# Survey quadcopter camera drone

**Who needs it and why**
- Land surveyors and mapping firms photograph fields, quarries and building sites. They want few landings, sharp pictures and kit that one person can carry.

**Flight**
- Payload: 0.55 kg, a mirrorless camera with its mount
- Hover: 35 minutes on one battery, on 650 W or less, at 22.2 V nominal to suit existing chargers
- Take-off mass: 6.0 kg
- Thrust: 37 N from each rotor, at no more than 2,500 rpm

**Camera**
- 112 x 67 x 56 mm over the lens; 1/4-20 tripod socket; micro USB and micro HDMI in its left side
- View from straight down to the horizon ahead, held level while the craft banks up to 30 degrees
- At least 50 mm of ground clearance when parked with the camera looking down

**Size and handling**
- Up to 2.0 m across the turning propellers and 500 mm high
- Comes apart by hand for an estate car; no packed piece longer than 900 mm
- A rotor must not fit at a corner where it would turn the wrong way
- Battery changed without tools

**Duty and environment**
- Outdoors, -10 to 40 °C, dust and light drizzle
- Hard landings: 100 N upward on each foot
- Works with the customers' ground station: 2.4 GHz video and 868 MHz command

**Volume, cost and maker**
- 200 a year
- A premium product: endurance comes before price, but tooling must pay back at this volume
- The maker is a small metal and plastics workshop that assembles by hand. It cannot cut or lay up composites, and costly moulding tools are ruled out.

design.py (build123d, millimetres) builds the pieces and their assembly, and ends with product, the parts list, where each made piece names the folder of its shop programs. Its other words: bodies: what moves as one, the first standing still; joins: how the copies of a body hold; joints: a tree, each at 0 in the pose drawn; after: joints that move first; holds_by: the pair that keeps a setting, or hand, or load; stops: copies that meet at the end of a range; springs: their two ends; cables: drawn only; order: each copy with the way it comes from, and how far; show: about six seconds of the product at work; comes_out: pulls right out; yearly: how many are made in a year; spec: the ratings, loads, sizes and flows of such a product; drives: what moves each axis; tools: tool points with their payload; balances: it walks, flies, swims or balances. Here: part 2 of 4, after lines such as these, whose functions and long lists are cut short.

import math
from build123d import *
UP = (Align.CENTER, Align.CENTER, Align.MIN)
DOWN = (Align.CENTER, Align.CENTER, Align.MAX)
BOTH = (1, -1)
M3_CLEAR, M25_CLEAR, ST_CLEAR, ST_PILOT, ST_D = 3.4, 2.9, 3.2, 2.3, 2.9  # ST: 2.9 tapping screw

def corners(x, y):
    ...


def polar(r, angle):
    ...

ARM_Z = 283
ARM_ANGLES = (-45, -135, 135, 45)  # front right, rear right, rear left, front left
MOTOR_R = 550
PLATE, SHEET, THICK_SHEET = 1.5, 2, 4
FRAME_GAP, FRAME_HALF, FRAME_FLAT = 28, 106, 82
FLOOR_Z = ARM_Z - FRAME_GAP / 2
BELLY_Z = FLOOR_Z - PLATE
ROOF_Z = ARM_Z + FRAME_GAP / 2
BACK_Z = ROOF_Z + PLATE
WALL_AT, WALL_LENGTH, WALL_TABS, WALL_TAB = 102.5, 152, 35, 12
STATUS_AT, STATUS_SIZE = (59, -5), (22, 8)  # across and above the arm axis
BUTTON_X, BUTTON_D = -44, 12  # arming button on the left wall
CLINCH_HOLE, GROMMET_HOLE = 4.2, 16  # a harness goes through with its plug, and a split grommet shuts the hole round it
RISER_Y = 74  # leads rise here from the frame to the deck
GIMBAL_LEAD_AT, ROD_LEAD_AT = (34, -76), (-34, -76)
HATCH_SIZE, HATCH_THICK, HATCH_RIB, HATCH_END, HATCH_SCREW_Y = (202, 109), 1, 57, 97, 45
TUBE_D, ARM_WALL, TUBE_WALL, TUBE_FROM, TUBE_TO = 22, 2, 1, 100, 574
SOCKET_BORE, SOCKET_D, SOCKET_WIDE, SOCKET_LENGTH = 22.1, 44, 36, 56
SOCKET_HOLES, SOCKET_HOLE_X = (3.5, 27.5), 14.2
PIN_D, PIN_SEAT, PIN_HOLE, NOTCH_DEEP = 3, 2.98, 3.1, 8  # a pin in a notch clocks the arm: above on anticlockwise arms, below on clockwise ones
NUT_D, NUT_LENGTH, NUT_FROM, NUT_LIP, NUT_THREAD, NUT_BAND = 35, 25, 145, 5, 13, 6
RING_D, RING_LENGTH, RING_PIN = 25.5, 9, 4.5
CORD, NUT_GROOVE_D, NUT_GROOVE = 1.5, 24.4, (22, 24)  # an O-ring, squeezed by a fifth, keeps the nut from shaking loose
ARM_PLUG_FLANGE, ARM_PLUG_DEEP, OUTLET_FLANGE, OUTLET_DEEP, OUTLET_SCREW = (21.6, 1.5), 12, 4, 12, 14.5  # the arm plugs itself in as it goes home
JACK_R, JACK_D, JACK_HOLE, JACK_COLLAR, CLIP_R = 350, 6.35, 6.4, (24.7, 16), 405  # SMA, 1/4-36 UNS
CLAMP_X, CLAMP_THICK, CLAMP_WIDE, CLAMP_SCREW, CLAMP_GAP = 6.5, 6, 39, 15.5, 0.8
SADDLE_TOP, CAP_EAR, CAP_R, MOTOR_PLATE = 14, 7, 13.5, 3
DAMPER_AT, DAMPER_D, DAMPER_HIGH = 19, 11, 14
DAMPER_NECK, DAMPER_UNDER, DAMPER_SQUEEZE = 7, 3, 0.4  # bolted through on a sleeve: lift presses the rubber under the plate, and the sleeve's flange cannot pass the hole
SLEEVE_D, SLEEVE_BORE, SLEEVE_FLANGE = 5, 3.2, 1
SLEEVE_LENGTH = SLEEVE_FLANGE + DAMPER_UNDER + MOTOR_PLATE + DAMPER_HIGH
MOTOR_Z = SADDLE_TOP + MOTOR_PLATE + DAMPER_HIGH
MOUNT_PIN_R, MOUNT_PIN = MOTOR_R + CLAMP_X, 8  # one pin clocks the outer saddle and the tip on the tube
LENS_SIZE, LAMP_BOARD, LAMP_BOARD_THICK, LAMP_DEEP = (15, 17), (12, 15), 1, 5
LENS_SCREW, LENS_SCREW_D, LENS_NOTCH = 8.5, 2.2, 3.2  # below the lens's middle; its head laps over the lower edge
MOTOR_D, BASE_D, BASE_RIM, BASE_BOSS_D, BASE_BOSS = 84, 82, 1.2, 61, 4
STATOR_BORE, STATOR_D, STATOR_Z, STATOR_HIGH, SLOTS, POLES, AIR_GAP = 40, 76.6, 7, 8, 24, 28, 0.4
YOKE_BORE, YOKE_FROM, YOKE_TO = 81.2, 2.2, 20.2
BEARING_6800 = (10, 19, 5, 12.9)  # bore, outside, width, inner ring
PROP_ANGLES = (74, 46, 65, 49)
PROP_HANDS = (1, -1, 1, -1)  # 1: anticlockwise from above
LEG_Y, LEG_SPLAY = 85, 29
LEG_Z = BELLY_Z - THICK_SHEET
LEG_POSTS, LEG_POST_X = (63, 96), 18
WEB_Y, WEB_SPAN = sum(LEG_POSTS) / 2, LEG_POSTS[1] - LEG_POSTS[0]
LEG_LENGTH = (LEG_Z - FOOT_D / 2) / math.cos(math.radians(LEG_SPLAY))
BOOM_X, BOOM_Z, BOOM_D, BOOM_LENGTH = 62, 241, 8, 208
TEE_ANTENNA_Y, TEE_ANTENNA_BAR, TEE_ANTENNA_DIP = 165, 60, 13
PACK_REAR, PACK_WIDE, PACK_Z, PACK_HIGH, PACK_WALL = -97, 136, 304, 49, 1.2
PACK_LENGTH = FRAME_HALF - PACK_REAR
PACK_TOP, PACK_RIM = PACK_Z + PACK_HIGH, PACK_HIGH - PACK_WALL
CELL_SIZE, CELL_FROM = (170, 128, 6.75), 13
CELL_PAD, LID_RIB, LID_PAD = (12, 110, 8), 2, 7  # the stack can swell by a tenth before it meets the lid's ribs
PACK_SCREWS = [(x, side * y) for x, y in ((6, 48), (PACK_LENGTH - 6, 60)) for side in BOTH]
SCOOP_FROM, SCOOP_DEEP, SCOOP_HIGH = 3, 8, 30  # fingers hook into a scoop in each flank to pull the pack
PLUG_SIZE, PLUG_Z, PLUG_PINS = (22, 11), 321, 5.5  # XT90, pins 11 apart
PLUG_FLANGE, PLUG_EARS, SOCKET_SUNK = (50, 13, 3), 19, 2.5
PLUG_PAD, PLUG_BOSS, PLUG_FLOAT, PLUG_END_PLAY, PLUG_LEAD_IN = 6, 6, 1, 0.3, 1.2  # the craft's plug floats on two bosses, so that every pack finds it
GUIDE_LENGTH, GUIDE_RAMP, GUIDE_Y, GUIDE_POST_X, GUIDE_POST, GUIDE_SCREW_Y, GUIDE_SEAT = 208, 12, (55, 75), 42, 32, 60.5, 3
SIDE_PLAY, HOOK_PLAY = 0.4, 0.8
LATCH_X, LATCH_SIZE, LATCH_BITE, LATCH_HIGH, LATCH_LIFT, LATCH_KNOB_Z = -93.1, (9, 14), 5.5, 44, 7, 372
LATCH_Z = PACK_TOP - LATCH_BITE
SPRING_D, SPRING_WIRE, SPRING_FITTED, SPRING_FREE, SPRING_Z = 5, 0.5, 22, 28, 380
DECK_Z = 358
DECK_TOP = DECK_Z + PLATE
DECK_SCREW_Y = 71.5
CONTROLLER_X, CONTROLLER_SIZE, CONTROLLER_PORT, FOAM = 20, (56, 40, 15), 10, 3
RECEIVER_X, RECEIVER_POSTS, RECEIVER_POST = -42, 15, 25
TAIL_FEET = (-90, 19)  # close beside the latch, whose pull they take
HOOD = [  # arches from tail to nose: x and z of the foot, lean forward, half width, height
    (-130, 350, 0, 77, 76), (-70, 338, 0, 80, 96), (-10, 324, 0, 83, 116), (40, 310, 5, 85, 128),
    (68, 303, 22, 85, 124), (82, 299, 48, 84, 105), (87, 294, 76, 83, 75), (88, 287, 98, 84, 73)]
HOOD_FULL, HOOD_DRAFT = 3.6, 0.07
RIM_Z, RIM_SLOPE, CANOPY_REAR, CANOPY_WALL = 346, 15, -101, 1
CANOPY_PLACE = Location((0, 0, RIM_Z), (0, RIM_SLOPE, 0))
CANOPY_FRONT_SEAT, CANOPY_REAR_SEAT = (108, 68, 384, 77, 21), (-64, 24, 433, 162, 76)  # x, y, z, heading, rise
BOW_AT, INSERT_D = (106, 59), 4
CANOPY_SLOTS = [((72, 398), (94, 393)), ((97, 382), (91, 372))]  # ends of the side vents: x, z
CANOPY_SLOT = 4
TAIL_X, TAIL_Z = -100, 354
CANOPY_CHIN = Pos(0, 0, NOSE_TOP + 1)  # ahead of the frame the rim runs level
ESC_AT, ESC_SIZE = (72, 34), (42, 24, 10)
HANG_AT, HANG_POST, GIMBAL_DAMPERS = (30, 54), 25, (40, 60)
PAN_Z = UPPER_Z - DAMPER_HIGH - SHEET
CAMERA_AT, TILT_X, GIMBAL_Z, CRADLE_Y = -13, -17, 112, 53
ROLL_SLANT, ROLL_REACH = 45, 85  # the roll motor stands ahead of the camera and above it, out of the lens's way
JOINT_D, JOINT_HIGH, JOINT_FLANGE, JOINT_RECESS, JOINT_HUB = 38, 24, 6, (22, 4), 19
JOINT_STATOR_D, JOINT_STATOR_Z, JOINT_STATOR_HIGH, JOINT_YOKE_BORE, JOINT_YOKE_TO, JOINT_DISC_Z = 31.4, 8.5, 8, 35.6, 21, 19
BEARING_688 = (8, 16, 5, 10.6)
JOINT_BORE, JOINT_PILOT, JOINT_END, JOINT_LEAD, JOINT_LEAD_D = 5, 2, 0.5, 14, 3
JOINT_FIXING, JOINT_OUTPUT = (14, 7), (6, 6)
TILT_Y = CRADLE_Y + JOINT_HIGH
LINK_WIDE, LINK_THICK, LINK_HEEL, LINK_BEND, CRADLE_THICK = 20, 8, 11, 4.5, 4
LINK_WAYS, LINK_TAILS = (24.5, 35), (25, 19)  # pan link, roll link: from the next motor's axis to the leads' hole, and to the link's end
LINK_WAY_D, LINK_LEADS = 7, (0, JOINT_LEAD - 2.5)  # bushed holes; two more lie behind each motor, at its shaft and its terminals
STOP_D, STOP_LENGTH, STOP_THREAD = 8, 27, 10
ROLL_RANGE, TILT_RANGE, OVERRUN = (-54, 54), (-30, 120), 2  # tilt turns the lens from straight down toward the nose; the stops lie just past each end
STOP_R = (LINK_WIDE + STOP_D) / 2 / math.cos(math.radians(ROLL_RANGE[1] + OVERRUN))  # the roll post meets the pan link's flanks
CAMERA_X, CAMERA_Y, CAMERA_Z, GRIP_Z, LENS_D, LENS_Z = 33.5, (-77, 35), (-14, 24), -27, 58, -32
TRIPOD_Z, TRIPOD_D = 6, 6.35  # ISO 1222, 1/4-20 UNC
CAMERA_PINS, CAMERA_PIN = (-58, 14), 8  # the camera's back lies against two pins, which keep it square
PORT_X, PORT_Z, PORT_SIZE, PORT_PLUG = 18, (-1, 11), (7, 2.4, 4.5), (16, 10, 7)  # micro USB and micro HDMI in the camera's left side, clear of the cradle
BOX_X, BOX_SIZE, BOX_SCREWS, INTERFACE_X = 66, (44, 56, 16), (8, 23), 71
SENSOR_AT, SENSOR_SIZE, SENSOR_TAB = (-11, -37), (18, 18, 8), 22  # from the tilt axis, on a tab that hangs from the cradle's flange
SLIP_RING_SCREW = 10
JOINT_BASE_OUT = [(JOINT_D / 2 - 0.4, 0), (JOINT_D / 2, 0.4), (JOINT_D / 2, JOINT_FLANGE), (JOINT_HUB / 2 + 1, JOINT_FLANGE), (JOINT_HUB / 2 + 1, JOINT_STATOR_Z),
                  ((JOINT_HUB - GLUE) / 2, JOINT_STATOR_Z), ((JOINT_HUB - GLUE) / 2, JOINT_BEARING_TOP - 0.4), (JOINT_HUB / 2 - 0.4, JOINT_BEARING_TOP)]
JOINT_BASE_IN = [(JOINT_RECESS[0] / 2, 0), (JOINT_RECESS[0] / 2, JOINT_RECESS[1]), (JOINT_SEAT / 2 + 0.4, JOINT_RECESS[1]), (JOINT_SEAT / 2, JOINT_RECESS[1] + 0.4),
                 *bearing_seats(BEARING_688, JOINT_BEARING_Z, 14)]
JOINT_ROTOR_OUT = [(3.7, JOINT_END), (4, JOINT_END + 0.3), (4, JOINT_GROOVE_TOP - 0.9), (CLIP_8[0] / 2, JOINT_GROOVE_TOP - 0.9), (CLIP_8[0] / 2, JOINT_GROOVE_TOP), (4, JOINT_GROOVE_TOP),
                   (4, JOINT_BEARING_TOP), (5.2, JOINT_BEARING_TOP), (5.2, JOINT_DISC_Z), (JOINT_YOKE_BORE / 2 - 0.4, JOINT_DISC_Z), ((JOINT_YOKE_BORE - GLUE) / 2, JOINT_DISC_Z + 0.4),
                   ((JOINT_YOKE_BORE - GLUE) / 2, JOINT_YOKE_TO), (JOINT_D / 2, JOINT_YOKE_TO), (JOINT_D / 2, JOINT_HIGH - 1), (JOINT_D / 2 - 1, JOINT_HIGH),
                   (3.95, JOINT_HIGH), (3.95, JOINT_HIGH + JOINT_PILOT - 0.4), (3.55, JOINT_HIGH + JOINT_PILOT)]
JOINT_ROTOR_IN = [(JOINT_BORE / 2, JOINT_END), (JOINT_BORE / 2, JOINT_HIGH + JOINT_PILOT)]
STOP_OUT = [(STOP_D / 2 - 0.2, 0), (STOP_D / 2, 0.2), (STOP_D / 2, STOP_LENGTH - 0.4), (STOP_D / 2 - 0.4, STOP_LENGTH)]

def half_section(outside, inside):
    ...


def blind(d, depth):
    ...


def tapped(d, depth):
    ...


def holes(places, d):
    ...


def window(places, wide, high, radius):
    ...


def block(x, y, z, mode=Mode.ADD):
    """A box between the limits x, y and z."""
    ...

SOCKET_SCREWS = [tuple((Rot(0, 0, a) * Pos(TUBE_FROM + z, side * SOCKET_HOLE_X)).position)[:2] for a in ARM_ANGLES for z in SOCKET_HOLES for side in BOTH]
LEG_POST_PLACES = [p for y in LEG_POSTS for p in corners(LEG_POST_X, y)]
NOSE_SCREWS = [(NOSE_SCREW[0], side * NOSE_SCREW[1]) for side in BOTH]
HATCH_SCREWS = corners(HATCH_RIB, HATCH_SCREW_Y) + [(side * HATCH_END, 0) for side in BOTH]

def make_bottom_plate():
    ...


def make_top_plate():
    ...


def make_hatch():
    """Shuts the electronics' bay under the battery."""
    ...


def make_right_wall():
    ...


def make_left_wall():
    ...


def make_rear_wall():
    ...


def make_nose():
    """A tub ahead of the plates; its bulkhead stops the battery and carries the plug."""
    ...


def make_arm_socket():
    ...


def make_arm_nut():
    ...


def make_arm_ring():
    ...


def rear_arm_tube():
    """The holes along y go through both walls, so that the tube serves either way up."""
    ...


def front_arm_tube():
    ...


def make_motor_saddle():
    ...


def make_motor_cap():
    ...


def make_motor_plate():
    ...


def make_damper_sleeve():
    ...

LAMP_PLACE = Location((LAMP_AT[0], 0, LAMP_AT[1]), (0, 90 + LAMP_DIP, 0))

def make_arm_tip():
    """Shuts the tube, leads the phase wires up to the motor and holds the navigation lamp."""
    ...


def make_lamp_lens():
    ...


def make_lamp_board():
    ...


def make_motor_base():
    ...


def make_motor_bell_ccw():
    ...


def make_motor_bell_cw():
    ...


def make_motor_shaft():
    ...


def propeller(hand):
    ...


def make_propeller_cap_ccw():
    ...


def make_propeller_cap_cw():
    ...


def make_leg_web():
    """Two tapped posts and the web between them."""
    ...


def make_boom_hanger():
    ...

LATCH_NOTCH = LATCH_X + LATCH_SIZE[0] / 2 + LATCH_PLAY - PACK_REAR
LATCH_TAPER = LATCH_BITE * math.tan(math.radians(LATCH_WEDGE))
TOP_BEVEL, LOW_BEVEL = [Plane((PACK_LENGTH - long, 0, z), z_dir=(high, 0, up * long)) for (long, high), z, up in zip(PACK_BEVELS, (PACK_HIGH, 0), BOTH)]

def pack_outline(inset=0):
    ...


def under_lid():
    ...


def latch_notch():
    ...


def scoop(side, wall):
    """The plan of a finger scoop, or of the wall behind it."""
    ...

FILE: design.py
def make_battery_case():
    plug_z, (long, high, thick) = PLUG_Z - PACK_Z, PLUG_FLANGE
    with BuildPart() as room:
        extrude(Pos(0, 0, PACK_WALL) * pack_outline(PACK_WALL), PACK_RIM)
        split(bisect_by=LOW_BEVEL.offset(-PACK_WALL), keep=Keep.BOTTOM)
    with BuildPart() as case:
        add(under_lid())
        chamfer(case.edges().group_by(Axis.Z)[0], 0.8)
        split(bisect_by=LOW_BEVEL, keep=Keep.BOTTOM)
        add(room.part, mode=Mode.SUBTRACT)
        for side in BOTH:
            extrude(scoop(side, PACK_WALL), SCOOP_HIGH + 2 * PACK_WALL, dir=(0, 0, 1))
            extrude(scoop(side, 0), SCOOP_HIGH, dir=(0, 0, 1), mode=Mode.SUBTRACT)
        block((1, LATCH_NOTCH + 3), (-12, 12), (PACK_RIM - 9, PACK_RIM))
        latch_notch()
        with BuildSketch(Plane.YZ.offset(PACK_LENGTH - 1)):
            with Locations((0, plug_z)):
                RectangleRounded(long + 3, high + 3, 2)
        extrude(amount=-12)
        for size, deep in ((PLUG_SIZE, 13), ((long, high), SOCKET_SUNK + thick)):
            with BuildSketch(Plane.YZ.offset(PACK_LENGTH)):
                with Locations((0, plug_z)):
                    RectangleRounded(size[0] + 0.3, size[1] + 0.3, 1)
            extrude(amount=-deep, mode=Mode.SUBTRACT)
        with Locations(*[Location((PACK_LENGTH, side * PLUG_EARS, plug_z), (0, 90, 0)) for side in BOTH]):
            blind(ST_PILOT, 13)
        with Locations(*[(x, y, PACK_RIM - LID_PAD) for x, y in PACK_SCREWS]):
            Box(10, 10, 11, align=DOWN)
            blind(ST_PILOT, 9)
    return case.part


CELL_PADS = [CELL_FROM + 8, CELL_FROM + CELL_SIZE[0] - 8]


def make_battery_lid():
    lip = PACK_WIDE / 2 - 1.5 * PACK_WALL - 0.3
    with BuildPart() as lid:
        extrude(pack_outline(), PACK_HIGH)
        chamfer(lid.edges().group_by(Axis.Z)[-1], 0.6)
        add(under_lid(), mode=Mode.SUBTRACT)
        with Locations(*[(x, y, PACK_HIGH) for x, y in PACK_SCREWS]):
            Cylinder(4.3, PACK_WALL + LID_PAD, align=DOWN)
            blind(6, PACK_WALL + LID_PAD - 2.5)
            blind(ST_CLEAR, PACK_WALL + LID_PAD)
        with Locations(*[(PACK_LENGTH / 2, side * lip, PACK_RIM) for side in BOTH]):
            Box(PACK_LENGTH - 26, PACK_WALL, LID_PAD, align=DOWN)  # lips that stiffen the lid and centre it in the case
        with Locations((sum(CELL_PADS) / 2, 0, PACK_RIM)):
            with GridLocations((CELL_PADS[1] - CELL_PADS[0] - CELL_PAD[0] - 3) / 4, 0, 5, 1):
                Box(PACK_WALL, 2 * lip, LID_RIB, align=DOWN)
        split(bisect_by=TOP_BEVEL, keep=Keep.BOTTOM)
        latch_notch()
    return lid.part


def make_cell_pad():
    """Soft foam on the ends of the stack, beside the lid's screws; the middle of the cells is free to swell."""
    with BuildPart() as pad:
        with BuildSketch():
            RectangleRounded(*CELL_PAD[:2], 3)
        extrude(amount=CELL_PAD[2])
    return pad.part


def make_battery_guide():
    """A ledge with two hooked posts: the battery slides on and under them, and the deck stands on them. Ledge, lip and hooks open like a funnel at each end."""
    inner, outer = GUIDE_Y
    side, ledge, hook, top = PACK_WIDE / 2 + SIDE_PLAY, PACK_Z - BACK_Z, PACK_TOP + HOOK_PLAY - BACK_Z, DECK_Z - BACK_Z
    end, ramp, half = GUIDE_LENGTH / 2, GUIDE_LENGTH / 2 - GUIDE_RAMP, GUIDE_POST / 2
    lip = [(-end, side + 3), (-ramp, side), (ramp, side), (end, side + 3)]
    back = [(x, y + 2) for x, y in lip[::-1]]
    with BuildPart() as guide:
        with BuildSketch():
            Polygon((-end, inner + 8), (end, inner + 8), *back, align=None)
        extrude(amount=ledge)
        for way in BOTH:
            split(bisect_by=Plane((way * ramp, 0, ledge), z_dir=(way * (ledge - 1), 0, GUIDE_RAMP)), keep=Keep.BOTTOM)
        with BuildSketch():
            Polygon(*lip, *back, align=None)
        extrude(amount=ledge + 4)
        for x in (GUIDE_POST_X, -GUIDE_POST_X):
            block((x - half, x + half), (side, outer), (0, top))
            block((x - 7, x + 7), (inner, side), (0, ledge))
            with BuildSketch(Plane.XZ.offset(-side)):
                Polygon((x - half + 6, hook), (x + half - 6, hook), (x + half, hook + 2), (x + half, top), (x - half, top), (x - half, hook + 2), align=None)
            extrude(amount=3.5)
            block((x - 11, x + 11), (side + 1.2, outer), (ledge + 4, top - 12), Mode.SUBTRACT)
            with Locations((x, GUIDE_SCREW_Y, ledge)):
                blind(6.4, ledge - GUIDE_SEAT)
                blind(M3_CLEAR, ledge)
            with Locations((x, DECK_SCREW_Y, top)):
                blind(ST_PILOT, 9)
        block((-GUIDE_POST_X + half, GUIDE_POST_X - half), (side, side + 3), (0, ledge + 10))
        block((-LEG_POST_X - 4, LEG_POST_X + 4), (inner, outer), (0, 2), Mode.SUBTRACT)  # over screw heads and grommet
        with Locations(*[(x, y, 2) for x, y in SOCKET_SCREWS if inner < y < outer]):
            blind(7, 2)
    return guide.part


DECK_SCREWS = corners(GUIDE_POST_X, DECK_SCREW_Y)
TAIL_SCREWS = [(TAIL_FEET[0], side * TAIL_FEET[1]) for side in BOTH]
BOW_SCREWS = [(BOW_AT[0], side * BOW_AT[1]) for side in BOTH]
RECEIVER_SCREWS = [(RECEIVER_X, side * RECEIVER_POSTS) for side in BOTH]


def make_deck():
    post_x, post_y = BOW_AT
    half = [(TAIL_FEET[0] - 5, 14), (TAIL_FEET[0] - 5, 26), (-GUIDE_POST_X - 10, 76), (-28, 76), (-18, 64), (18, 64), (28, 76), (GUIDE_POST_X + 10, 76),
            (post_x + 5, post_y + 5), (post_x + 5, post_y - 6), (62, 50)]
    with BuildPart() as deck:
        with BuildSketch() as flat:
            Polygon((-82, 14), *half, *[(x, -y) for x, y in half[::-1]], (-82, -14), align=None)
            fillet(flat.vertices(), 3)
            holes(DECK_SCREWS + TAIL_SCREWS + BOW_SCREWS + RECEIVER_SCREWS, M3_CLEAR)
            window([(20, side * 41) for side in BOTH], 60, 36, 8)
            for side in BOTH:
                with BuildSketch(mode=Mode.SUBTRACT) as rear:
                    Polygon(*[(x, side * y) for x, y in ((-84, 23), (-17, 23), (-17, 59), (-53, 59))[::side]], align=None)
                    fillet(rear.vertices(), 5)
            window([(CONTROLLER_X, 0)], 32, 18, 6)
            window([(-24, 0), (-63, 0)], 22, 24, 6)
        extrude(amount=PLATE)
    return deck.part


def make_controller_pad():
    with BuildPart() as pad:
        with BuildSketch():
            RectangleRounded(CONTROLLER_SIZE[0] - 4, CONTROLLER_SIZE[1] - 4, 3)
        extrude(amount=FOAM)
    return pad.part


KNOB_PEG = 6


def make_latch():
    """Drops into the battery's notch; the battery lifts it by the ramp on its way in."""
    deep, wide = LATCH_SIZE
    with BuildPart() as latch:
        with BuildSketch(Plane.XZ):
            Polygon((deep / 2 - LATCH_TAPER - 1, 0), (deep / 2 - LATCH_TAPER, 0), (deep / 2, LATCH_BITE), (deep / 2, LATCH_HIGH), (-deep / 2, LATCH_HIGH), (-deep / 2, LATCH_BITE), align=None)
        extrude(amount=wide / 2, both=True)
        with Locations((0, 0, LATCH_HIGH)):
            blind(SPRING_D + 0.6, LATCH_Z + LATCH_HIGH - SPRING_Z)
        with Locations((-deep / 2, 0, LATCH_KNOB_Z - LATCH_Z)):
            Box(12, KNOB_PEG + 0.2, KNOB_PEG + 0.2, mode=Mode.SUBTRACT)
    return latch.part


def make_latch_knob():
    with BuildPart() as knob:
        with BuildSketch(Plane.YZ):
            with Locations((0, 3)):
                RectangleRounded(12, 26, 4)
        extrude(amount=-2.5)
        with BuildSketch(Plane.XZ):
            Polygon((-2.5, -4), (-6, -3), (-6, 0), (-2.5, 9), align=None)
        extrude(amount=4, both=True)
        block((0, LATCH_X - LATCH_SIZE[0] / 2 + 6 - TAIL_X + 0.3), (-KNOB_PEG / 2, KNOB_PEG / 2), (-KNOB_PEG / 2, KNOB_PEG / 2))
    return knob.part


def make_latch_spring():
    with BuildPart() as spring:
        Cylinder(SPRING_D / 2, SPRING_FITTED, align=UP)
        Cylinder(SPRING_D / 2 - SPRING_WIRE, SPRING_FITTED, align=UP, mode=Mode.SUBTRACT)
    return spring.part


# ---------------------------------------------------------------- canopy and tail

def arch(row, inset, place):
    x, z, lean, half, high = row
    points = []
    for k in range(19):
        across, up = polar(1, 10 * k)
        reach = (abs(across) ** HOOD_FULL + abs(up) ** HOOD_FULL) ** (-1 / HOOD_FULL)
        rise = (high - inset) * reach * up
        ahead, above = polar(rise, 90 - lean)
        points.append((place * Pos(x + ahead, (half - inset - HOOD_DRAFT * rise) * reach * across, z + above)).position)
    return Wire([Edge.make_spline(points, parameters=list(range(19))), Edge.make_line(points[-1], points[0])])


def hood(inset, place):
    """The body that canopy and tail are cut from, so far inside their skin."""
    return Solid.make_loft([arch(row, inset, place) for row in HOOD])


def canopy_seat(x, y, z, heading, rise, side):
    """Under a thumb screw, with z pointing out through the canopy."""
    return Pos(x, side * y, z) * Rot(0, 0, side * heading) * Rot(0, 90 - rise, 0)


CANOPY_SEATS = [canopy_seat(*seat, side) for seat in (CANOPY_FRONT_SEAT, CANOPY_REAR_SEAT) for side in BOTH]
IN_CANOPY = CANOPY_PLACE.inverse()


def canopy_body(inset):
    """The hood, with a flat under each thumb screw."""
    with BuildPart() as body:
        add(hood(inset, IN_CANOPY))
        for seat in CANOPY_SEATS:
            with Locations(IN_CANOPY * seat * Pos(0, 0, CANOPY_WALL - inset)):
                Cylinder(40, 10, align=UP, mode=Mode.SUBTRACT)
    return body.part


def insert_boss(seat):
    with Locations(seat):
        Cylinder(5, 11, align=DOWN)
        blind(INSERT_D, 8.5)


def make_canopy_bow():
    """Stands across the deck's nose, and carries the front thumb screws."""
    x, y = BOW_AT
    with BuildPart() as bow:
        block((-2, 2), (-y, y), (0, 6))
        with Locations(*[(0, side * y) for side in BOTH]):
            Box(9, 10, CANOPY_FRONT_SEAT[2] - DECK_TOP - 3, align=UP)
            Cylinder(ST_PILOT / 2, 9, align=UP, mode=Mode.SUBTRACT)
        for seat in CANOPY_SEATS[:2]:
            insert_boss(Pos(-x, 0, -DECK_TOP) * seat)
    return bow.part


def canopy_vents():
    """The ends of each side vent, as the canopy's x and z."""
    return [[tuple((IN_CANOPY * Pos(x, 0, z)).position)[::2] for x, z in ends] for ends in CANOPY_SLOTS]


def make_canopy():
    with BuildPart() as canopy:
        add(canopy_body(0))
        split(bisect_by=Plane.XY)
        split(bisect_by=Plane.YZ.offset(CANOPY_REAR))
        split(bisect_by=Plane(IN_CANOPY * CANOPY_CHIN))
        add(canopy_body(CANOPY_WALL), mode=Mode.SUBTRACT)
        with Locations(*[IN_CANOPY * seat for seat in CANOPY_SEATS]):
            Cylinder(2, 8, mode=Mode.SUBTRACT)
        with BuildSketch(Plane.XZ):
            for a, b in canopy_vents():
                SlotCenterPoint(tuple((p + q) / 2 for p, q in zip(a, b)), b, CANOPY_SLOT)
        extrude(amount=100, both=True, mode=Mode.SUBTRACT)
    return canopy.part


def make_tail():
    """Shuts the canopy at the rear, and houses the battery latch."""
    own = Pos(-TAIL_X, 0, -TAIL_Z)
    rim = own * CANOPY_PLACE
    latch_x, (deep, wide) = LATCH_X - TAIL_X, LATCH_SIZE
    seat_x, seat_y, seat_z = CANOPY_REAR_SEAT[0] - TAIL_X, CANOPY_REAR_SEAT[1], CANOPY_REAR_SEAT[2] - TAIL_Z
    with BuildPart() as lap:  # where the canopy laps over the tail
        with Locations(rim * Pos(CANOPY_REAR - 0.4, 0, -0.4)):
            Box(60, 200, 100, align=(Align.MIN, Align.CENTER, Align.MIN))
        add(hood(CANOPY_WALL + 0.5, own), mode=Mode.SUBTRACT)
    with BuildPart() as room:
        add(hood(CANOPY_WALL + 2.1, own))
        split(bisect_by=Plane.YZ.offset(2))
    with BuildPart() as tail:
        add(hood(0, own))
        split(bisect_by=Plane.YZ)
        split(bisect_by=Plane.XY)
        split(bisect_by=Plane.YZ.offset(23), keep=Keep.BOTTOM)
        add([lap.part, room.part], mode=Mode.SUBTRACT)
        block((1, latch_x + deep / 2 + 2.3), (-wide / 2 - 2.3, wide / 2 + 2.3), (0, SPRING_Z + SPRING_FITTED - TAIL_Z + 3))
        block((latch_x - deep / 2 - 0.3, latch_x + deep / 2 + 0.3), (-wide / 2 - 0.3, wide / 2 + 0.3), (0, SPRING_Z + SPRING_FITTED - TAIL_Z), Mode.SUBTRACT)
        split(bisect_by=Plane((1.2, 0, 0), z_dir=(1, 0, 0.5)))  # leads the battery under the tail
        knob_z = LATCH_KNOB_Z - TAIL_Z
        block((0, 3), (-KNOB_PEG / 2 - 0.3, KNOB_PEG / 2 + 0.3), (knob_z - KNOB_PEG / 2, knob_z + KNOB_PEG / 2 + LATCH_LIFT), Mode.SUBTRACT)
        for side, seat in zip(BOTH, CANOPY_SEATS[2:]):
            with BuildSketch(Plane.YZ) as pad:  # a raised hood over each air outlet
                Polygon(*[(side * y, z) for y, z in ((22, 35), (64, 30), (62, 54), (50, 63), (22, 65))[::side]], align=None)
                fillet(pad.vertices(), 4)
            extrude(amount=-3)
            with BuildSketch(Plane.YZ.offset(-1.8)):
                Polygon(*[(side * y, z) for y, z in ((27, 31), (58, 27), (58, 40), (27, 44))[::side]], align=None)
            extrude(amount=4, mode=Mode.SUBTRACT)
            with BuildSketch(Plane.XZ.offset(-side * seat_y)):
                Polygon((1, seat_z - 28), (seat_x + 2, seat_z - 11), (seat_x + 2, seat_z - 3), (1, seat_z - 12), align=None)
            extrude(amount=3, both=True)
            insert_boss(own * seat)
            foot_x, foot_z = TAIL_FEET[0] - TAIL_X, DECK_TOP - TAIL_Z
            with BuildSketch(Plane.XZ.offset(-side * (TAIL_FEET[1] + 5))):
                Polygon((1, foot_z), (foot_x + 6, foot_z), (foot_x + 6, foot_z + 11), (1, foot_z + 19), align=None)
            extrude(amount=side * (TAIL_FEET[1] + 4 - wide / 2))
            with Locations(Location((foot_x, side * TAIL_FEET[1], foot_z), (180, 0, 0))):
                blind(ST_PILOT, 9)
    return tail.part


# ---------------------------------------------------------------- gimbal

def make_gimbal_upper_plate():
    with BuildPart() as plate:
        with BuildSketch():
            RectangleRounded(2 * GIMBAL_DAMPERS[0] + 12, 2 * GIMBAL_DAMPERS[1] + 12, 6)
            window([(0, 0)], 2 * GIMBAL_DAMPERS[0] - 4, 2 * HANG_AT[1] - 14, 10)
            holes(corners(*HANG_AT) + corners(*GIMBAL_DAMPERS), M3_CLEAR)
            window([(0, side * (HANG_AT[1] + 3)) for side in BOTH], 44, 9, 4)
        extrude(amount=SHEET)
    return plate.part


BOX_SCREW_PLACES = [(BOX_X + BOX_SCREWS[0], side * BOX_SCREWS[1]) for side in BOTH] + [(BOX_X - BOX_SCREWS[0], side * BOX_SCREWS[1]) for side in BOTH]
SLIP_RING_SCREWS = [(0, side * SLIP_RING_SCREW) for side in BOTH]


def lead_slot(length):
    with Locations((length / 2, 0)):
        SlotCenterToCenter(length, 4, mode=Mode.SUBTRACT)


def gimbal_lower_outline():
    with BuildSketch() as flat:
        Rectangle(2 * GIMBAL_DAMPERS[0] + 12, 2 * GIMBAL_DAMPERS[1] + 12)
        with Locations((BOX_X, 0)):
            Rectangle(*BOX_SIZE[:2])
        fillet(flat.vertices(), 4)
        holes(corners(*GIMBAL_DAMPERS) + BOX_SCREW_PLACES, M3_CLEAR)
        holes(corners(*JOINT_FIXING), M25_CLEAR)
        holes([(0, 0)], 8)
        lead_slot(JOINT_LEAD + 1)
        window([(0, side * 40) for side in BOTH], 70, 38, 4)  # and a way for the driver
        window([(BOX_X - 13, 0)], 10, 30, 3)
        window([(-31, 0)], 16, 28, 4)
    return flat.sketch


def make_gimbal_lower_plate():
    with BuildPart() as plate:
        with BuildSketch():
            add(gimbal_lower_outline())
            holes(SLIP_RING_SCREWS, 2)
        extrude(amount=SHEET)
    return plate.part


def make_gimbal_box():
    long, wide, high = BOX_SIZE
    with BuildPart() as box:
        with BuildSketch():
            RectangleRounded(long, wide, 4)
        extrude(amount=-high)
        chamfer(box.edges().group_by(Axis.Z)[0], 1)
        with BuildSketch():
            RectangleRounded(long - 3, wide - 3, 2.5)
        extrude(amount=1.5 - high, mode=Mode.SUBTRACT)
        with Locations(*corners(*BOX_SCREWS)):
            Cylinder(4, high - 1, align=DOWN)
            blind(ST_PILOT, 9)
    return box.part


def make_gimbal_motor_base():
    with BuildPart() as base:
        revolve(half_section(JOINT_BASE_OUT, JOINT_BASE_IN), Axis.Z)
        with Locations(*[(x, y, JOINT_FLANGE) for x, y in corners(*JOINT_FIXING)]):
            blind(2.5, JOINT_FLANGE)
        with Locations((JOINT_LEAD, 0, JOINT_FLANGE)):
            blind(JOINT_LEAD_D, JOINT_FLANGE)
    return base.part


def make_gimbal_rotor():
    with BuildPart() as rotor:
        revolve(half_section(JOINT_ROTOR_OUT, JOINT_ROTOR_IN), Axis.Z)
        with Locations(*[(x, y, JOINT_HIGH) for x, y in corners(*JOINT_OUTPUT)]):
            blind(2.5, JOINT_HIGH - JOINT_DISC_Z)
    return rotor.part


def make_stop_post():
    with BuildPart() as post:
        revolve(half_section(STOP_OUT, [(0, 0), (0, STOP_LENGTH)]), Axis.Z)
        with Locations(Rot(180, 0, 0)):
            tapped(3, STOP_THREAD)
    return post.part


# A link lies in its xy plane: the rotor that carries it stands on y = 0 about the y axis, and the next motor sits inside the bend.
# Its sizes: x and y of that motor's base, the angle of the bend, the leads' hole and the tail
ROLL_AT = polar(ROLL_REACH, ROLL_SLANT)
PAN_LINK = (TILT_X + ROLL_AT[0], GIMBAL_Z + ROLL_AT[1] - PAN_Z + JOINT_HIGH, 90 - ROLL_SLANT, LINK_WAYS[0], LINK_TAILS[0])
ROLL_LINK = (TILT_Y, JOINT_HIGH - ROLL_REACH, 90, LINK_WAYS[1], LINK_TAILS[1])


def link_profile(x, y, bend, way, tail):
    (back, up), (out_x, out_y) = polar(1, bend), polar(LINK_THICK, 90 - bend)
    inner = (x - back * (-LINK_THICK - y) / up, -LINK_THICK)
    outer, end = (inner[0] + LINK_THICK * math.tan(math.radians(bend / 2)), 0), (x + tail * back, y - tail * up)
    with BuildSketch() as side:
        Polygon((-LINK_HEEL, 0), (-LINK_HEEL, -LINK_THICK), inner, end, (end[0] + out_x, end[1] + out_y), outer, align=None)
        for corner, r in ((inner, LINK_BEND), (outer, LINK_BEND + LINK_THICK)):
            fillet(side.vertices().sort_by_distance((*corner, 0))[0], r)
    return side.sketch


def link_holes(x, y, bend, way, tail, stops=False):
    """Holes through both legs, as (place, diameter): for screws, the rotor's pilot, the leads and the stop posts."""
    near = Plane((0, 0, 0), x_dir=(1, 0, 0), z_dir=(0, 1, 0)).location
    far = Plane((x, y, 0), x_dir=(*polar(1, 180 - bend), 0), z_dir=(*polar(1, 90 - bend), 0)).location * Pos(0, 0, LINK_THICK)
    return ([(pad * Pos(*at), M25_CLEAR) for pad, screws in ((near, JOINT_OUTPUT), (far, JOINT_FIXING)) for at in corners(*screws)]
            + [(near, BEARING_688[0] + 0.1)] + [(far * Pos(at, 0), LINK_WAY_D) for at in (*LINK_LEADS, way)]
            + [(pad * Pos(STOP_R, 0), M3_CLEAR) for pad in (near, far) if stops])


def link(*sizes, stops=False):
    with BuildPart() as arm:
        extrude(link_profile(*sizes), LINK_WIDE / 2, both=True)
        for place, d in link_holes(*sizes, stops):
            with Locations(place):
                blind(d, LINK_THICK + 1)
    return arm.part


def make_pan_link():
    return link(*PAN_LINK)


def make_roll_link():
    return link(*ROLL_LINK, stops=True)


CRADLE_FIRST, CRADLE_SECOND = CRADLE_Y - 2 * CRADLE_THICK, CAMERA_X + TILT_X - CAMERA_AT - CRADLE_THICK
CRADLE_PINS = [(y, CAMERA_Z[1] + PIN_D / 2) for y in CAMERA_PINS]


def cradle_legs():
    """The plate under the camera, with a window for its battery door, and the flange that the tilt motor turns, with a lug for each end of its range and the sensor's tab."""
    high, half = CAMERA_Z[1], JOINT_D / 2
    with BuildSketch() as bed:
        Polygon((CRADLE_FIRST, -half), (CRADLE_FIRST, half), (CRADLE_FIRST - 10, half), (CRADLE_FIRST - 16, high), (CAMERA_Y[0], high), (CAMERA_Y[0], GRIP_Z), (-46, GRIP_Z), (-36, CAMERA_Z[0]),
                (10, CAMERA_Z[0]), (CRADLE_FIRST - 16, -half), align=None)
        fillet([v for v in bed.vertices() if v.X < CRADLE_FIRST - 1], 9)
        with Locations(*CRADLE_PINS):
            Circle(4)
        fillet([v for v in bed.vertices() for x, _ in CRADLE_PINS if abs(v.X - x) < 3.9 and abs(v.Y - high) < 0.1], 2)
        window([(-59, -2)], 22, 36, 5)
        with Locations((0, TRIPOD_Z)):
            SlotCenterToCenter(1, TRIPOD_D + 0.25, rotation=90, mode=Mode.SUBTRACT)
    with BuildSketch() as flange:
        Circle(half)
        Rectangle(CRADLE_SECOND, JOINT_D, align=(Align.MAX, Align.CENTER))
        with Locations((SENSOR_AT[0], SENSOR_AT[1] - SENSOR_TAB / 2)):
            RectangleRounded(SENSOR_TAB, SENSOR_TAB / 2 - SENSOR_AT[1], 3, align=(Align.CENTER, Align.MIN))
        for tilt, side in zip(TILT_RANGE, BOTH):
            with Locations(Rot(0, 0, ROLL_SLANT - tilt + side * OVERRUN) * Pos(STOP_R - 4, side * (STOP_D / 2 + 2.5))):
                RectangleRounded(14, 5, 1.5)
        holes([(0, 0)], BEARING_688[0] + 0.1)
        holes([Rot(0, 0, ROLL_SLANT) * Pos(*at) for at in corners(*JOINT_OUTPUT)], M25_CLEAR)
    return Pos(-CRADLE_FIRST, 0) * bed.sketch, Pos(CRADLE_SECOND, 0) * flange.sketch


def make_camera_cradle():
    """The bed lies on z = 0 and ends at x = 0; the flange rises beyond the bend."""
    bed, flange = cradle_legs()
    with BuildPart() as cradle:
        extrude(bed, CRADLE_THICK, dir=(0, 0, 1))
        end = cradle.faces().filter_by(Axis.X).sort_by(Axis.X)[-1]
        revolve(end, Axis((0, 0, 2 * CRADLE_THICK), (0, -1, 0)), 90)
        extrude(Plane((2 * CRADLE_THICK, 0, 2 * CRADLE_THICK), x_dir=(0, 0, 1), z_dir=(-1, 0, 0)) * flange, CRADLE_THICK, dir=(-1, 0, 0))
        with Locations(*[(x - CRADLE_FIRST, y, CRADLE_THICK) for x, y in CRADLE_PINS]):
            blind(PIN_SEAT, CRADLE_THICK)
    return cradle.part


# ---------------------------------------------------------------- bought parts

def stack(*steps, bore=0):
    """Round steps along z, each as (diameter, from, to)."""
    with BuildPart() as part:
        for d, low, high in steps:
            with Locations((0, 0, low)):
                Cylinder(d / 2, high - low, align=UP)
        if bore:
            Cylinder(bore / 2, 400, mode=Mode.SUBTRACT)
    return part.part


def hexagon(flats, low, high, mode=Mode.ADD):
    with BuildSketch(Plane.XY.offset(low)) as section:
        RegularPolygon(flats / 2, 6, major_radius=False)
    extrude(section.sketch, high - low, mode=mode)


def cap_screw(d, length):  # ISO 4762
    with BuildPart() as screw:
        add(stack((d, -length, 0), ({2: 3.8, 2.5: 4.5, 3: 5.5}[d], 0, d)))
        hexagon(d - 0.5, d / 2, d, Mode.SUBTRACT)
    return screw.part


def button_screw(length):  # ISO 7380, M3
    with BuildPart() as screw:
        with BuildSketch(Plane.XZ):
            Polygon((0, -length), (1.5, -length), (1.5, 0), (2.85, 0), (2.85, 0.3), (2.2, 1.1), (1.3, 1.65), (0, 1.65), align=None)
        revolve(axis=Axis.Z)
        hexagon(2, 0.6, 1.65, Mode.SUBTRACT)
    return screw.part


def tapping_screw(length, d=ST_D):
    head, high = {2.2: (2.1, 1.8), ST_D: (2.75, 2.4)}[d]
    with BuildPart() as screw:
        with BuildSketch(Plane.XZ):
            Polygon((0, -length), (0.1 * d, -length), (d / 2, 0.8 * d - length), (d / 2, 0), (head, 0), (head, 0.6 * high), (0.65 * head, high), (0, high), align=None)
        revolve(axis=Axis.Z)
        with Locations(Pos(0, 0, high), Location((0, 0, high), (0, 0, 90))):
            Box(d, d / 4, high / 2, align=DOWN, mode=Mode.SUBTRACT)
    return screw.part


def standoff(length, stud=0):
    with BuildPart() as post:
        hexagon(5.5, 0, length)
        Cylinder(1.5, 10, align=UP, mode=Mode.SUBTRACT)
        with Locations((0, 0, length)):
            if stud:
                Cylinder(1.5, stud, align=UP)
            else:
                blind(3, 10)
    return post.part


def lock_nut():  # ISO 10511, M3
    with BuildPart() as nut:
        hexagon(5.5, 0, 2.4)
        Cylinder(2.6, 4, align=UP)
        Cylinder(1.5, 4, align=UP, mode=Mode.SUBTRACT)
    return nut.part


def knurled_screw(d, length, head, low, high):
    with BuildPart() as screw:
        add(stack((d, -length, 0), (head / 2 + 1, 0, high), (head, low, high)))
        with Locations((0, 0, high)):
            with PolarLocations(head / 2, 12):
                blind(1, high - low)
    return screw.part


def bearing_rings(bore, outside, width, inner):
    return stack((inner, 0, width), bore=bore), stack((outside, 0, width), bore=inner + 0.4)


def circlip(groove, thick, lug, back):
    with BuildPart() as ring:
        with BuildSketch():
            with Locations((0, 0.2 * back)):
                Circle(groove / 2 + 0.8 * back)
            Rectangle(0.85 * groove, groove / 2 + lug, align=(Align.CENTER, Align.MAX))
            Circle(groove / 2 + lug, mode=Mode.INTERSECT)
            Circle(groove / 2, mode=Mode.SUBTRACT)
            Rectangle(groove / 4, groove + lug, align=(Align.CENTER, Align.MAX), mode=Mode.SUBTRACT)
            holes([(side * 0.27 * groove, -groove / 2 - 0.3 * lug) for side in BOTH], 1.3)
        extrude(amount=thick)
    return ring.part


def bobbin(stud):
    with BuildPart() as mount:
        with BuildSketch(Plane.XZ):
            Polygon((0, 6), (1.5, 6), (1.5, 0), (4.5, 0), (DAMPER_D / 2, 3), (DAMPER_D / 2, DAMPER_HIGH - 3), (4.5, DAMPER_HIGH), (1.5, DAMPER_HIGH),
                    (1.5, DAMPER_HIGH + stud), (0, DAMPER_HIGH + stud), align=None)
        revolve(axis=Axis.Z)
    return mount.part


def motor_damper():
    """An isolating grommet: its neck lies in the plate, whose top is z = 0."""
    bore, rim, under = SLEEVE_D / 2, DAMPER_D / 2, -MOTOR_PLATE - DAMPER_UNDER - DAMPER_SQUEEZE
    with BuildPart() as grommet:
        with BuildSketch(Plane.XZ):
            Polygon((bore, under), (rim - 0.5, under), (rim, under + 1), (rim, -MOTOR_PLATE), (DAMPER_NECK / 2, -MOTOR_PLATE), (DAMPER_NECK / 2, 0), (rim - 0.5, 0), (rim, 3),
                    (rim, DAMPER_HIGH - 3), (rim - 1, DAMPER_HIGH), (bore, DAMPER_HIGH), align=None)
        revolve(axis=Axis.Z)
    return grommet.part


def split_grommet():
    with BuildPart() as grommet:
        add(stack((GROMMET_HOLE + 3, 0, 1.5), (GROMMET_HOLE, -PLATE, 0), (GROMMET_HOLE + 3, -PLATE - 1.5, -PLATE), bore=5))
        for low, high in ((0, 1.5), (-PLATE - 1.5, -PLATE)):
            add(stack((GROMMET_HOLE - 3, low, high)), mode=Mode.SUBTRACT)
        block((0, GROMMET_HOLE), (-0.1, 0.1), (-4, 4), Mode.SUBTRACT)
    return grommet.part


ARM_CONTACTS = [(polar(4.6, angle), 3.5) for angle in (30, 150, 270)] + [(polar(5.5, angle), d) for angle, d in ((90, 2.4), (210, 1.2), (330, 1.2))]


def arm_plug():
    """Its flange lies on the tube's end at z = 0; the socket's pin runs in its keyway."""
    d, thick = ARM_PLUG_FLANGE
    with BuildPart() as plug:
        add(stack((d, -thick, 0), (TUBE_D - 2 * ARM_WALL - 0.1, 0, ARM_PLUG_DEEP)))
        block((-PIN_HOLE / 2, PIN_HOLE / 2), (7.6, d), (-thick, NOTCH_DEEP), Mode.SUBTRACT)
        for at, pin in ARM_CONTACTS:
            with Locations((*at, -thick)):
                Cylinder(pin / 2, 7, align=DOWN)
        chamfer(plug.edges().group_by(Axis.Z)[0], 0.4)
    return plug.part


def arm_outlet():
    """Its flange lies on the socket's inner face at z = 0."""
    d, thick = ARM_PLUG_FLANGE
    with BuildPart() as outlet:
        with BuildSketch():
            Circle(d / 2 + 2)
            SlotCenterToCenter(2 * OUTLET_SCREW, 6.5)
            holes([(side * OUTLET_SCREW, 0) for side in BOTH], M25_CLEAR)
        extrude(amount=-OUTLET_FLANGE)
        Cylinder(9, OUTLET_DEEP, align=DOWN)
        blind(d + 0.5, thick + 0.5)
        for at, pin in ARM_CONTACTS:
            with Locations(at):
                blind(pin + 0.1, thick + 8)
    return outlet.part


def stator(bore, d, z, high, slots, yoke, tooth, overhang):
    """The laminated core and its coils."""
    with BuildPart() as core:
        with BuildSketch(Plane.XY.offset(z)):
            Circle(d / 2)
            Circle(d / 2 - 0.9, mode=Mode.SUBTRACT)
            with PolarLocations(d / 2, slots, 180 / slots):
                Rectangle(3, 1.6, mode=Mode.SUBTRACT)
            with PolarLocations(0, slots):
                Rectangle(d / 2 - 0.5, tooth, align=(Align.MIN, Align.CENTER))
            Circle(bore / 2 + yoke)
            Circle(bore / 2, mode=Mode.SUBTRACT)
        extrude(amount=high)
    inner = bore / 2 + yoke + 0.2
    with BuildPart() as coil:
        with BuildSketch(Plane.YZ.offset(inner)):
            with Locations((0, z + high / 2)):
                RectangleRounded(2 * inner * math.tan(math.pi / slots) - 0.3, high + 2 * overhang, overhang)
                Rectangle(tooth, high, mode=Mode.SUBTRACT)
        extrude(amount=d / 2 - 1.4 - inner)
    with BuildPart() as coils:
        with PolarLocations(0, slots):
            add(coil.part)
    return core.part, coils.part

def magnet_ring(d, bore, low, high, stator_d, z, long, poles):
    with BuildPart() as ring:
        with BuildSketch(Plane.XY.offset(z - 0.5)):
            Circle(bore / 2 + 0.2)
            Circle(stator_d / 2 + AIR_GAP, mode=Mode.SUBTRACT)
            with PolarLocations(bore / 2, poles):
                Rectangle(6, 1.2, mode=Mode.SUBTRACT)
        extrude(amount=long + 1)
        add(stack((d, low, high), bore=bore))
    return ring.part


def module(long, wide, high, fins=0):
    """An electronics unit in its case."""
    with BuildPart() as unit:
        with BuildSketch():
            RectangleRounded(long, wide, 2)
        extrude(amount=high)
        chamfer(unit.edges().group_by(Axis.Z)[-1], 0.6)
        if fins:
            with Locations((0, 0, high)):
                with GridLocations(0, 3.5, 1, fins):
                    Box(long - 12, 1.8, 2, align=DOWN, mode=Mode.SUBTRACT)
    return unit.part


def flight_controller():
    long, wide, high = CONTROLLER_SIZE
    with BuildPart() as unit:
        add(module(long, wide, high - 5))
        with Locations((0, 0, high - 5)):
            Box(30, 26, 5, align=UP)
        with Locations(*[(x, y, 5) for x, y in corners(CONTROLLER_PORT, wide / 2)]):
            Box(14.2, 1.6, 4.4, mode=Mode.SUBTRACT)  # JST GH, 10 ways
    return unit.part


def receiver():
    with BuildPart() as puck:
        Cylinder(27, 15, align=UP)
        fillet(puck.edges().sort_by(Axis.Z)[-1], 6)
        with Locations(*[(0, side * RECEIVER_POSTS) for side in BOTH]):
            Cylinder(1.5, 7, align=UP, mode=Mode.SUBTRACT)
    return puck.part


def power_plug(male):
    """XT90 pair with flanges; the faces meet at x = 0. The pins' points and the bores' mouths draw the halves into line."""
    long, high, thick = PLUG_FLANGE
    with BuildPart() as plug:
        with BuildSketch(Plane.YZ):
            RectangleRounded(*PLUG_SIZE, 1)
        extrude(amount=12 if male else -13)
        with BuildSketch(Plane.YZ.offset(PLUG_PAD if male else -SOCKET_SUNK - thick)):
            RectangleRounded(long, high, 1)
            holes([(side * PLUG_EARS, 0) for side in BOTH], PLUG_BOSS + 2 * PLUG_FLOAT if male else ST_CLEAR)
        extrude(amount=thick)
        with Locations(*[Location((0, side * PLUG_PINS, 0), (0, 90, 0)) for side in BOTH]):
            if male:
                Cylinder(2.25, 9, align=DOWN)
            else:
                blind(4.6, 10)
                Cone(2.3, 2.3 + PLUG_LEAD_IN, PLUG_LEAD_IN, align=DOWN, mode=Mode.SUBTRACT)
        if male:
            chamfer(plug.edges().group_by(Axis.X)[0], PLUG_LEAD_IN)
    return plug.part


def cell():
    with BuildPart() as pouch:
        with BuildSketch():
            RectangleRounded(*CELL_SIZE[:2], 3)
        extrude(amount=CELL_SIZE[2])
        chamfer(pouch.edges().filter_by(Plane.XY), 1)
        with Locations(*[(CELL_SIZE[0] / 2, side * 34, CELL_SIZE[2] / 2) for side in BOTH]):
            Box(4, 24, 0.6, align=(Align.MIN, Align.CENTER, Align.CENTER))
    return pouch.part


def status_lamp():
    with BuildPart() as lamp:
        with BuildSketch():
            RectangleRounded(*STATUS_SIZE, 1.2)
        extrude(amount=-SHEET - 0.5)
        Box(STATUS_SIZE[0] + 2, STATUS_SIZE[1] + 4, 3, align=UP)
    return lamp.part


def push_button():
    with BuildPart() as nut:
        hexagon(14, -SHEET - 3, -SHEET)
        Cylinder(BUTTON_D / 2, 20, mode=Mode.SUBTRACT)
    return stack((14, 0, 1.5), (9, 0, 1.8), (BUTTON_D, -12, 0), (10, -18, 0), (5, -22, 0)), nut.part


def tee_antenna():
    """A dipole on a stalk along z, from the boom's end."""
    reach = TEE_ANTENNA_Y - BOOM_LENGTH / 2
    with BuildPart() as antenna:
        add(stack((5.9, -6, reach)))
        with BuildSketch(Plane.XY.offset(reach)):
            SlotOverall(TEE_ANTENNA_BAR, 7)
            Rectangle(TEE_ANTENNA_BAR, 4, align=(Align.CENTER, Align.MAX), mode=Mode.SUBTRACT)
        revolve(axis=Axis((0, 0, reach), (1, 0, 0)))
    return antenna.part


def rod_antenna():
    with BuildPart() as antenna:
        with BuildSketch(Plane.XZ):
            Polygon((0, 8), (1.5, 8), (1.5, 0), (4, 0), (4, 16), (5, 19), (5, 42), (3.6, 46), (2.6, 84), (0, 86), align=None)
        revolve(axis=Axis.Z)
    return antenna.part


def whip_antenna():
    with BuildPart() as antenna:
        with BuildSketch(Plane.XZ):
            Polygon((0, -5.5), (JACK_D / 2, -5.5), (JACK_D / 2, 0), (5, 0), (5, -24), (3, -32), (2.2, -138), (3.5, -142), (3.5, -152), (0, -154), align=None)
        revolve(axis=Axis.Z)
    return antenna.part


def antenna_jack():
    with BuildPart() as jack:
        add(stack((JACK_D, -17, 4)))
        hexagon(8, -2, 0)
        hexagon(8.5, -12, -7)
    return jack.part


def dust_cap():
    with BuildPart() as cap:
        hexagon(8, -7, 0)
        blind(JACK_D, 5.5)
    return cap.part


def slip_ring():
    with BuildPart() as capsule:
        with BuildSketch():
            SlotCenterToCenter(2 * SLIP_RING_SCREW, 7, rotation=90)
            holes(SLIP_RING_SCREWS, 2.4)
        extrude(amount=2)
        Cylinder(6.2, 26, align=UP)
        Cylinder(JOINT_BORE / 2 + 0.1, 10, align=UP, mode=Mode.SUBTRACT)
    return capsule.part, stack((JOINT_BORE - 0.1, -8, 9.8))


PORTS = [Location((PORT_X, CAMERA_Y[1], z), (-90, 0, 0)) for z in PORT_Z]


def camera():
    """A mirrorless camera looking down, and the front glass of its lens."""
    low, high = CAMERA_Z
    with BuildPart() as body:
        with BuildSketch(Plane.YZ) as plan:
            Polygon((CAMERA_Y[0], GRIP_Z), (-46, GRIP_Z), (-36, low), (CAMERA_Y[1], low), (CAMERA_Y[1], high), (CAMERA_Y[0], high), align=None)
            fillet(plan.vertices(), 7)
        extrude(amount=CAMERA_X, both=True)
        chamfer(body.edges().group_by(Axis.X)[-1], 2)
        with Locations((0, 0, low)):
            Cylinder(LENS_D / 2 + 1.5, 8, align=DOWN)
            Cylinder(LENS_D / 2 - 1, 11, align=DOWN)
        add(stack((LENS_D, LENS_Z, low - 11)))
        with Locations((0, 0, LENS_Z)):
            Cylinder(LENS_D / 2 - 3, 2, align=UP, mode=Mode.SUBTRACT)
        with Locations(*[Location((CAMERA_X, y, 8), (0, 90, 0)) for y in (-62, -40)]):
            Cylinder(8, 2, align=UP)  # dials
        block((-26, 20), (-44, 34), (high - 0.5, high), Mode.SUBTRACT)  # screen
        with Locations(Location((-CAMERA_X, 0, TRIPOD_Z), (0, -90, 0))):
            blind(TRIPOD_D, 7)
        with Locations(*PORTS):
            Box(*PORT_SIZE, align=DOWN, mode=Mode.SUBTRACT)
    return body.part, stack((LENS_D - 6, LENS_Z + 1, LENS_Z + 2))


def camera_plug():
    with BuildPart() as plug:
        add(module(*PORT_PLUG))
        Box(PORT_SIZE[0], PORT_SIZE[1] + 0.04, PORT_SIZE[2], align=DOWN)  # the socket's springs grip it
    return plug.part


# ---------------------------------------------------------------- where the pieces stand

def facing(origin, z_dir, x_dir):
    return Plane(origin, x_dir=x_dir, z_dir=z_dir).location


def from_above(places, z):
    return [Pos(x, y, z) for x, y in places]


def from_below(places, z):
    return [Pos(x, y, z) * FLIP for x, y in places]


def outward(r):
    """On an arm: z runs out along the tube and y up."""
    return Plane.YZ.offset(r).location


FLIP = Rot(180, 0, 0)
X, Y, Z = (1, 0, 0), (0, 1, 0), (0, 0, 1)
ARMS = [Rot(0, 0, a) * Pos(0, 0, ARM_Z) for a in ARM_ANGLES]
FRONT_ARMS = ARMS[::3]
ROOTS = [arm * outward(TUBE_FROM) * Rot(0, 0, 90 - 90 * hand) for arm, hand in zip(ARMS, PROP_HANDS)]  # socket and tube are turned over for a clockwise rotor
MOTORS = [arm * Pos(MOTOR_R, 0, MOTOR_Z) for arm in ARMS]
ROTORS = [Pos(motor.position) * Rot(0, 0, a) for motor, a in zip(MOTORS, PROP_ANGLES)]
CLAMPS = [arm * outward(MOTOR_R + side * CLAMP_X) for arm in ARMS for side in BOTH]
LAMPS = [arm * Pos(TUBE_TO, 0, 0) * LAMP_PLACE for arm in ARMS]
LEG_ROOTS = [Rot(0, 0, a) * Pos(0, LEG_Y, LEG_Z) for a in (0, 180)]
LEGS = [root * Rot(LEG_SPLAY, 0, 0) for root in LEG_ROOTS]
SKIDS = [leg * Pos(0, 0, -LEG_LENGTH) for leg in LEGS]
BOOM_SIDES = [(x, y) for x in BOTH for y in BOTH]
BOOM_ENDS = [facing((x * BOOM_X, y * BOOM_LENGTH / 2, BOOM_Z), (0, y, 0), (x, 0, math.tan(math.radians(TEE_ANTENNA_DIP)))) for x, y in BOOM_SIDES]
REAR_WALL = facing((-WALL_AT - SHEET / 2, 0, ARM_Z), X, Y)
BUTTON = facing((BUTTON_X, WALL_AT + SHEET / 2, ARM_Z), Y, X)
PACK = Pos(PACK_REAR, 0, PACK_Z)
CAMERA = Pos(CAMERA_AT, 0, GIMBAL_Z)
SENSOR = facing((TILT_X + SENSOR_AT[0], CRADLE_Y - CRADLE_THICK, GIMBAL_Z + SENSOR_AT[1]), (0, -1, 0), X)
SLANT = Location((TILT_X, 0, GIMBAL_Z), (0, -ROLL_SLANT, 0))  # x runs from the camera to the roll motor
JOINTS = [facing((0, 0, PAN_Z), (0, 0, -1), X), SLANT * facing((ROLL_REACH, 0, 0), (-1, 0, 0), Z), SLANT * facing((0, TILT_Y, 0), (0, -1, 0), X)]  # pan, roll, tilt
ESC_PLACES = [(math.copysign(ESC_AT[0], arm.x_axis.direction.X), math.copysign(ESC_AT[1], arm.x_axis.direction.Y)) for arm in ARMS]

if __name__ == "__main__":
    m3x8, m3x12, m25x8, m25x12, st, pin = button_screw(8), button_screw(12), cap_screw(2.5, 8), cap_screw(2.5, 12), tapping_screw(9.5), stack((PIN_D, 0, 6))
    socket, nut, ring, saddle, cap, motor_plate = make_arm_socket(), make_arm_nut(), make_arm_ring(), make_motor_saddle(), make_motor_cap(), make_motor_plate()
    tip, base, shaft = make_arm_tip(), make_motor_base(), make_motor_shaft()
    ccw_bell, cw_bell, ccw_cap, cw_cap = make_motor_bell_ccw(), make_motor_bell_cw(), make_propeller_cap_ccw(), make_propeller_cap_cw()
    ccw, cw, damper, sleeve, damper_screw, clamp_screw = propeller(1), propeller(-1), motor_damper(), make_damper_sleeve(), button_screw(25), cap_screw(3, 14)
    core, coils = stator(STATOR_BORE, STATOR_D, STATOR_Z, STATOR_HIGH, SLOTS, 4, 3.2, 2)
    magnets = magnet_ring(MOTOR_D, YOKE_BORE, YOKE_FROM, YOKE_TO, STATOR_D, STATOR_Z, STATOR_HIGH, POLES)
    joint_core, joint_coils = stator(JOINT_HUB, JOINT_STATOR_D, JOINT_STATOR_Z, JOINT_STATOR_HIGH, 12, 1.5, 2.2, 1.6)
    joint_magnets = magnet_ring(JOINT_D, JOINT_YOKE_BORE, JOINT_FLANGE + 0.4, JOINT_YOKE_TO, JOINT_STATOR_D, JOINT_STATOR_Z, JOINT_STATOR_HIGH, 14)
    inner, outer = bearing_rings(*BEARING_6800)
    joint_inner, joint_outer = bearing_rings(*BEARING_688)
    joint_base, joint_rotor, hanger, guide = make_gimbal_motor_base(), make_gimbal_rotor(), make_boom_hanger(), make_battery_guide()
    stops, shaft_top = [JOINTS[1] * Pos(0, STOP_R, JOINT_HIGH) * FLIP, JOINTS[2] * Pos(STOP_R, 0)], JOINT_HIGH + JOINT_PILOT
    button, button_nut = push_button()
    capsule, capsule_rotor = slip_ring()
    camera_body, glass = camera()
    grommet, pouch = split_grommet(), cell()
    ears = [facing((FRAME_HALF, side * PLUG_EARS, PLUG_Z), X, Y) for side in BOTH]
    boss = PLUG_PAD + PLUG_FLANGE[2] + PLUG_END_PLAY
    leg_web, gimbal_post, thumb_screw = make_leg_web(), standoff(HANG_POST), knurled_screw(3, 6, 12, 0, 2.5)

    assembly = Compound(children=[
        Pos(0, 0, BELLY_Z) * make_bottom_plate(),  # Bottom plate-1
        Pos(0, 0, ROOF_Z) * make_top_plate(),  # Top plate-1
        Plane.XZ.offset(WALL_AT - SHEET / 2).location * Pos(0, ARM_Z) * make_right_wall(),  # Right wall-1
        Plane.XZ.offset(-WALL_AT - SHEET / 2).location * Pos(0, ARM_Z) * make_left_wall(),  # Left wall-1
        REAR_WALL * make_rear_wall(),  # Rear wall-1
        Pos(FRAME_HALF, 0, BELLY_Z) * make_nose(),  # Nose-1
        *[place * st for place in from_above(NOSE_SCREWS, BACK_Z) + from_below(NOSE_SCREWS, BELLY_Z)],  # Nose screw
        *[facing((x, y, ARM_Z), X, Y) * leg_web for x, y in corners(LEG_POST_X, WEB_Y)],  # Leg web
        *[place * m3x8 for place in from_below(SOCKET_SCREWS, BELLY_Z) + from_above(SOCKET_SCREWS + LEG_POST_PLACES, BACK_Z)],  # Frame screw, thread lock
        *[place * grommet for place in from_above([GIMBAL_LEAD_AT, ROD_LEAD_AT], FLOOR_Z) + from_above([(0, RISER_Y), (0, -RISER_Y)], BACK_Z)],  # Grommet
        *[place * stack((6.3, 0, 1.5), (CLINCH_HOLE, -0.9, 0), bore=3) for place in from_below(corners(GUIDE_POST_X, GUIDE_SCREW_Y) + HATCH_SCREWS, ROOF_Z)],  # Clinch nut
        Pos(0, 0, BACK_Z) * make_hatch(),  # Hatch-1
        *[place * button_screw(6) for place in from_above(HATCH_SCREWS, BACK_Z + HATCH_THICK)],  # Hatch screw, nylon patch

        *[root * socket for root in ROOTS],  # Arm socket
        *[root * Location((0, FRAME_GAP / 2, SOCKET_HOLES[0]), (90, 0, 0)) * pin for root in ROOTS],  # Socket pin
        *[root * arm_outlet() for root in ROOTS],  # Arm outlet
        *[root * Pos(side * OUTLET_SCREW, 0, -OUTLET_FLANGE) * FLIP * m25x8 for root in ROOTS for side in BOTH],  # Outlet screw, thread lock
        *[root * front_arm_tube() for root in ROOTS[::3]],  # Front arm tube
        *[root * rear_arm_tube() for root in ROOTS[1:3]],  # Rear arm tube
        *[root * arm_plug() for root in ROOTS],  # Arm plug
        *[root * Pos(0, 0, SOCKET_LENGTH) * ring for root in ROOTS],  # Arm ring
        *[root * Location((RING_D / 2, 0, SOCKET_LENGTH + RING_PIN), (0, -90, 0)) * pin for root in ROOTS],  # Ring pin
        *[arm * Pos(MOUNT_PIN_R, 0, SADDLE_TOP - MOUNT_PIN - 0.3) * stack((PIN_D, 0, MOUNT_PIN)) for arm in ARMS],  # Mount pin
        *[arm * outward(NUT_FROM) * nut for arm in ARMS],  # Arm nut
        *[arm * outward(NUT_FROM + sum(NUT_GROOVE) / 2) * Torus((TUBE_D + CORD) / 2, CORD / 2) for arm in ARMS],  # Nut O-ring
        *[place * saddle for place in CLAMPS],  # Motor saddle
        *[place * cap for place in CLAMPS],  # Motor cap
        *[arm * Pos(MOTOR_R, 0, 0) * place * clamp_screw for arm in ARMS for place in from_below(corners(CLAMP_X, CLAMP_SCREW), -CAP_EAR)],  # Clamp screw, thread lock
        *[arm * Pos(MOTOR_R, 0, SADDLE_TOP) * motor_plate for arm in ARMS],  # Motor plate
        *[arm * Pos(MOTOR_R, 0, 0) * place * m3x8 for arm in ARMS for place in from_above(corners(CLAMP_X, CLAMP_SCREW), SADDLE_TOP + MOTOR_PLATE)],  # Saddle screw, thread lock
        *[motor * place * damper for motor in MOTORS for place in from_above(corners(DAMPER_AT, DAMPER_AT), -DAMPER_HIGH)],  # Motor damper
        *[motor * place * sleeve for motor in MOTORS for place in from_above(corners(DAMPER_AT, DAMPER_AT), -SLEEVE_LENGTH)],  # Damper sleeve
        *[motor * place * damper_screw for motor in MOTORS for place in from_below(corners(DAMPER_AT, DAMPER_AT), -SLEEVE_LENGTH)],  # Motor damper screw, thread lock
        *[arm * Pos(TUBE_TO, 0, 0) * tip for arm in ARMS],  # Arm tip
        *[lamp * Pos(0, 0, -LAMP_DEEP) * make_lamp_board() for lamp in LAMPS],  # Lamp board
        *[lamp * Pos(0, 0, -SHEET) * make_lamp_lens() for lamp in LAMPS],  # Lamp lens
        *[lamp * Pos(LENS_SCREW, 0) * tapping_screw(6.5, LENS_SCREW_D) for lamp in LAMPS],  # Lens screw
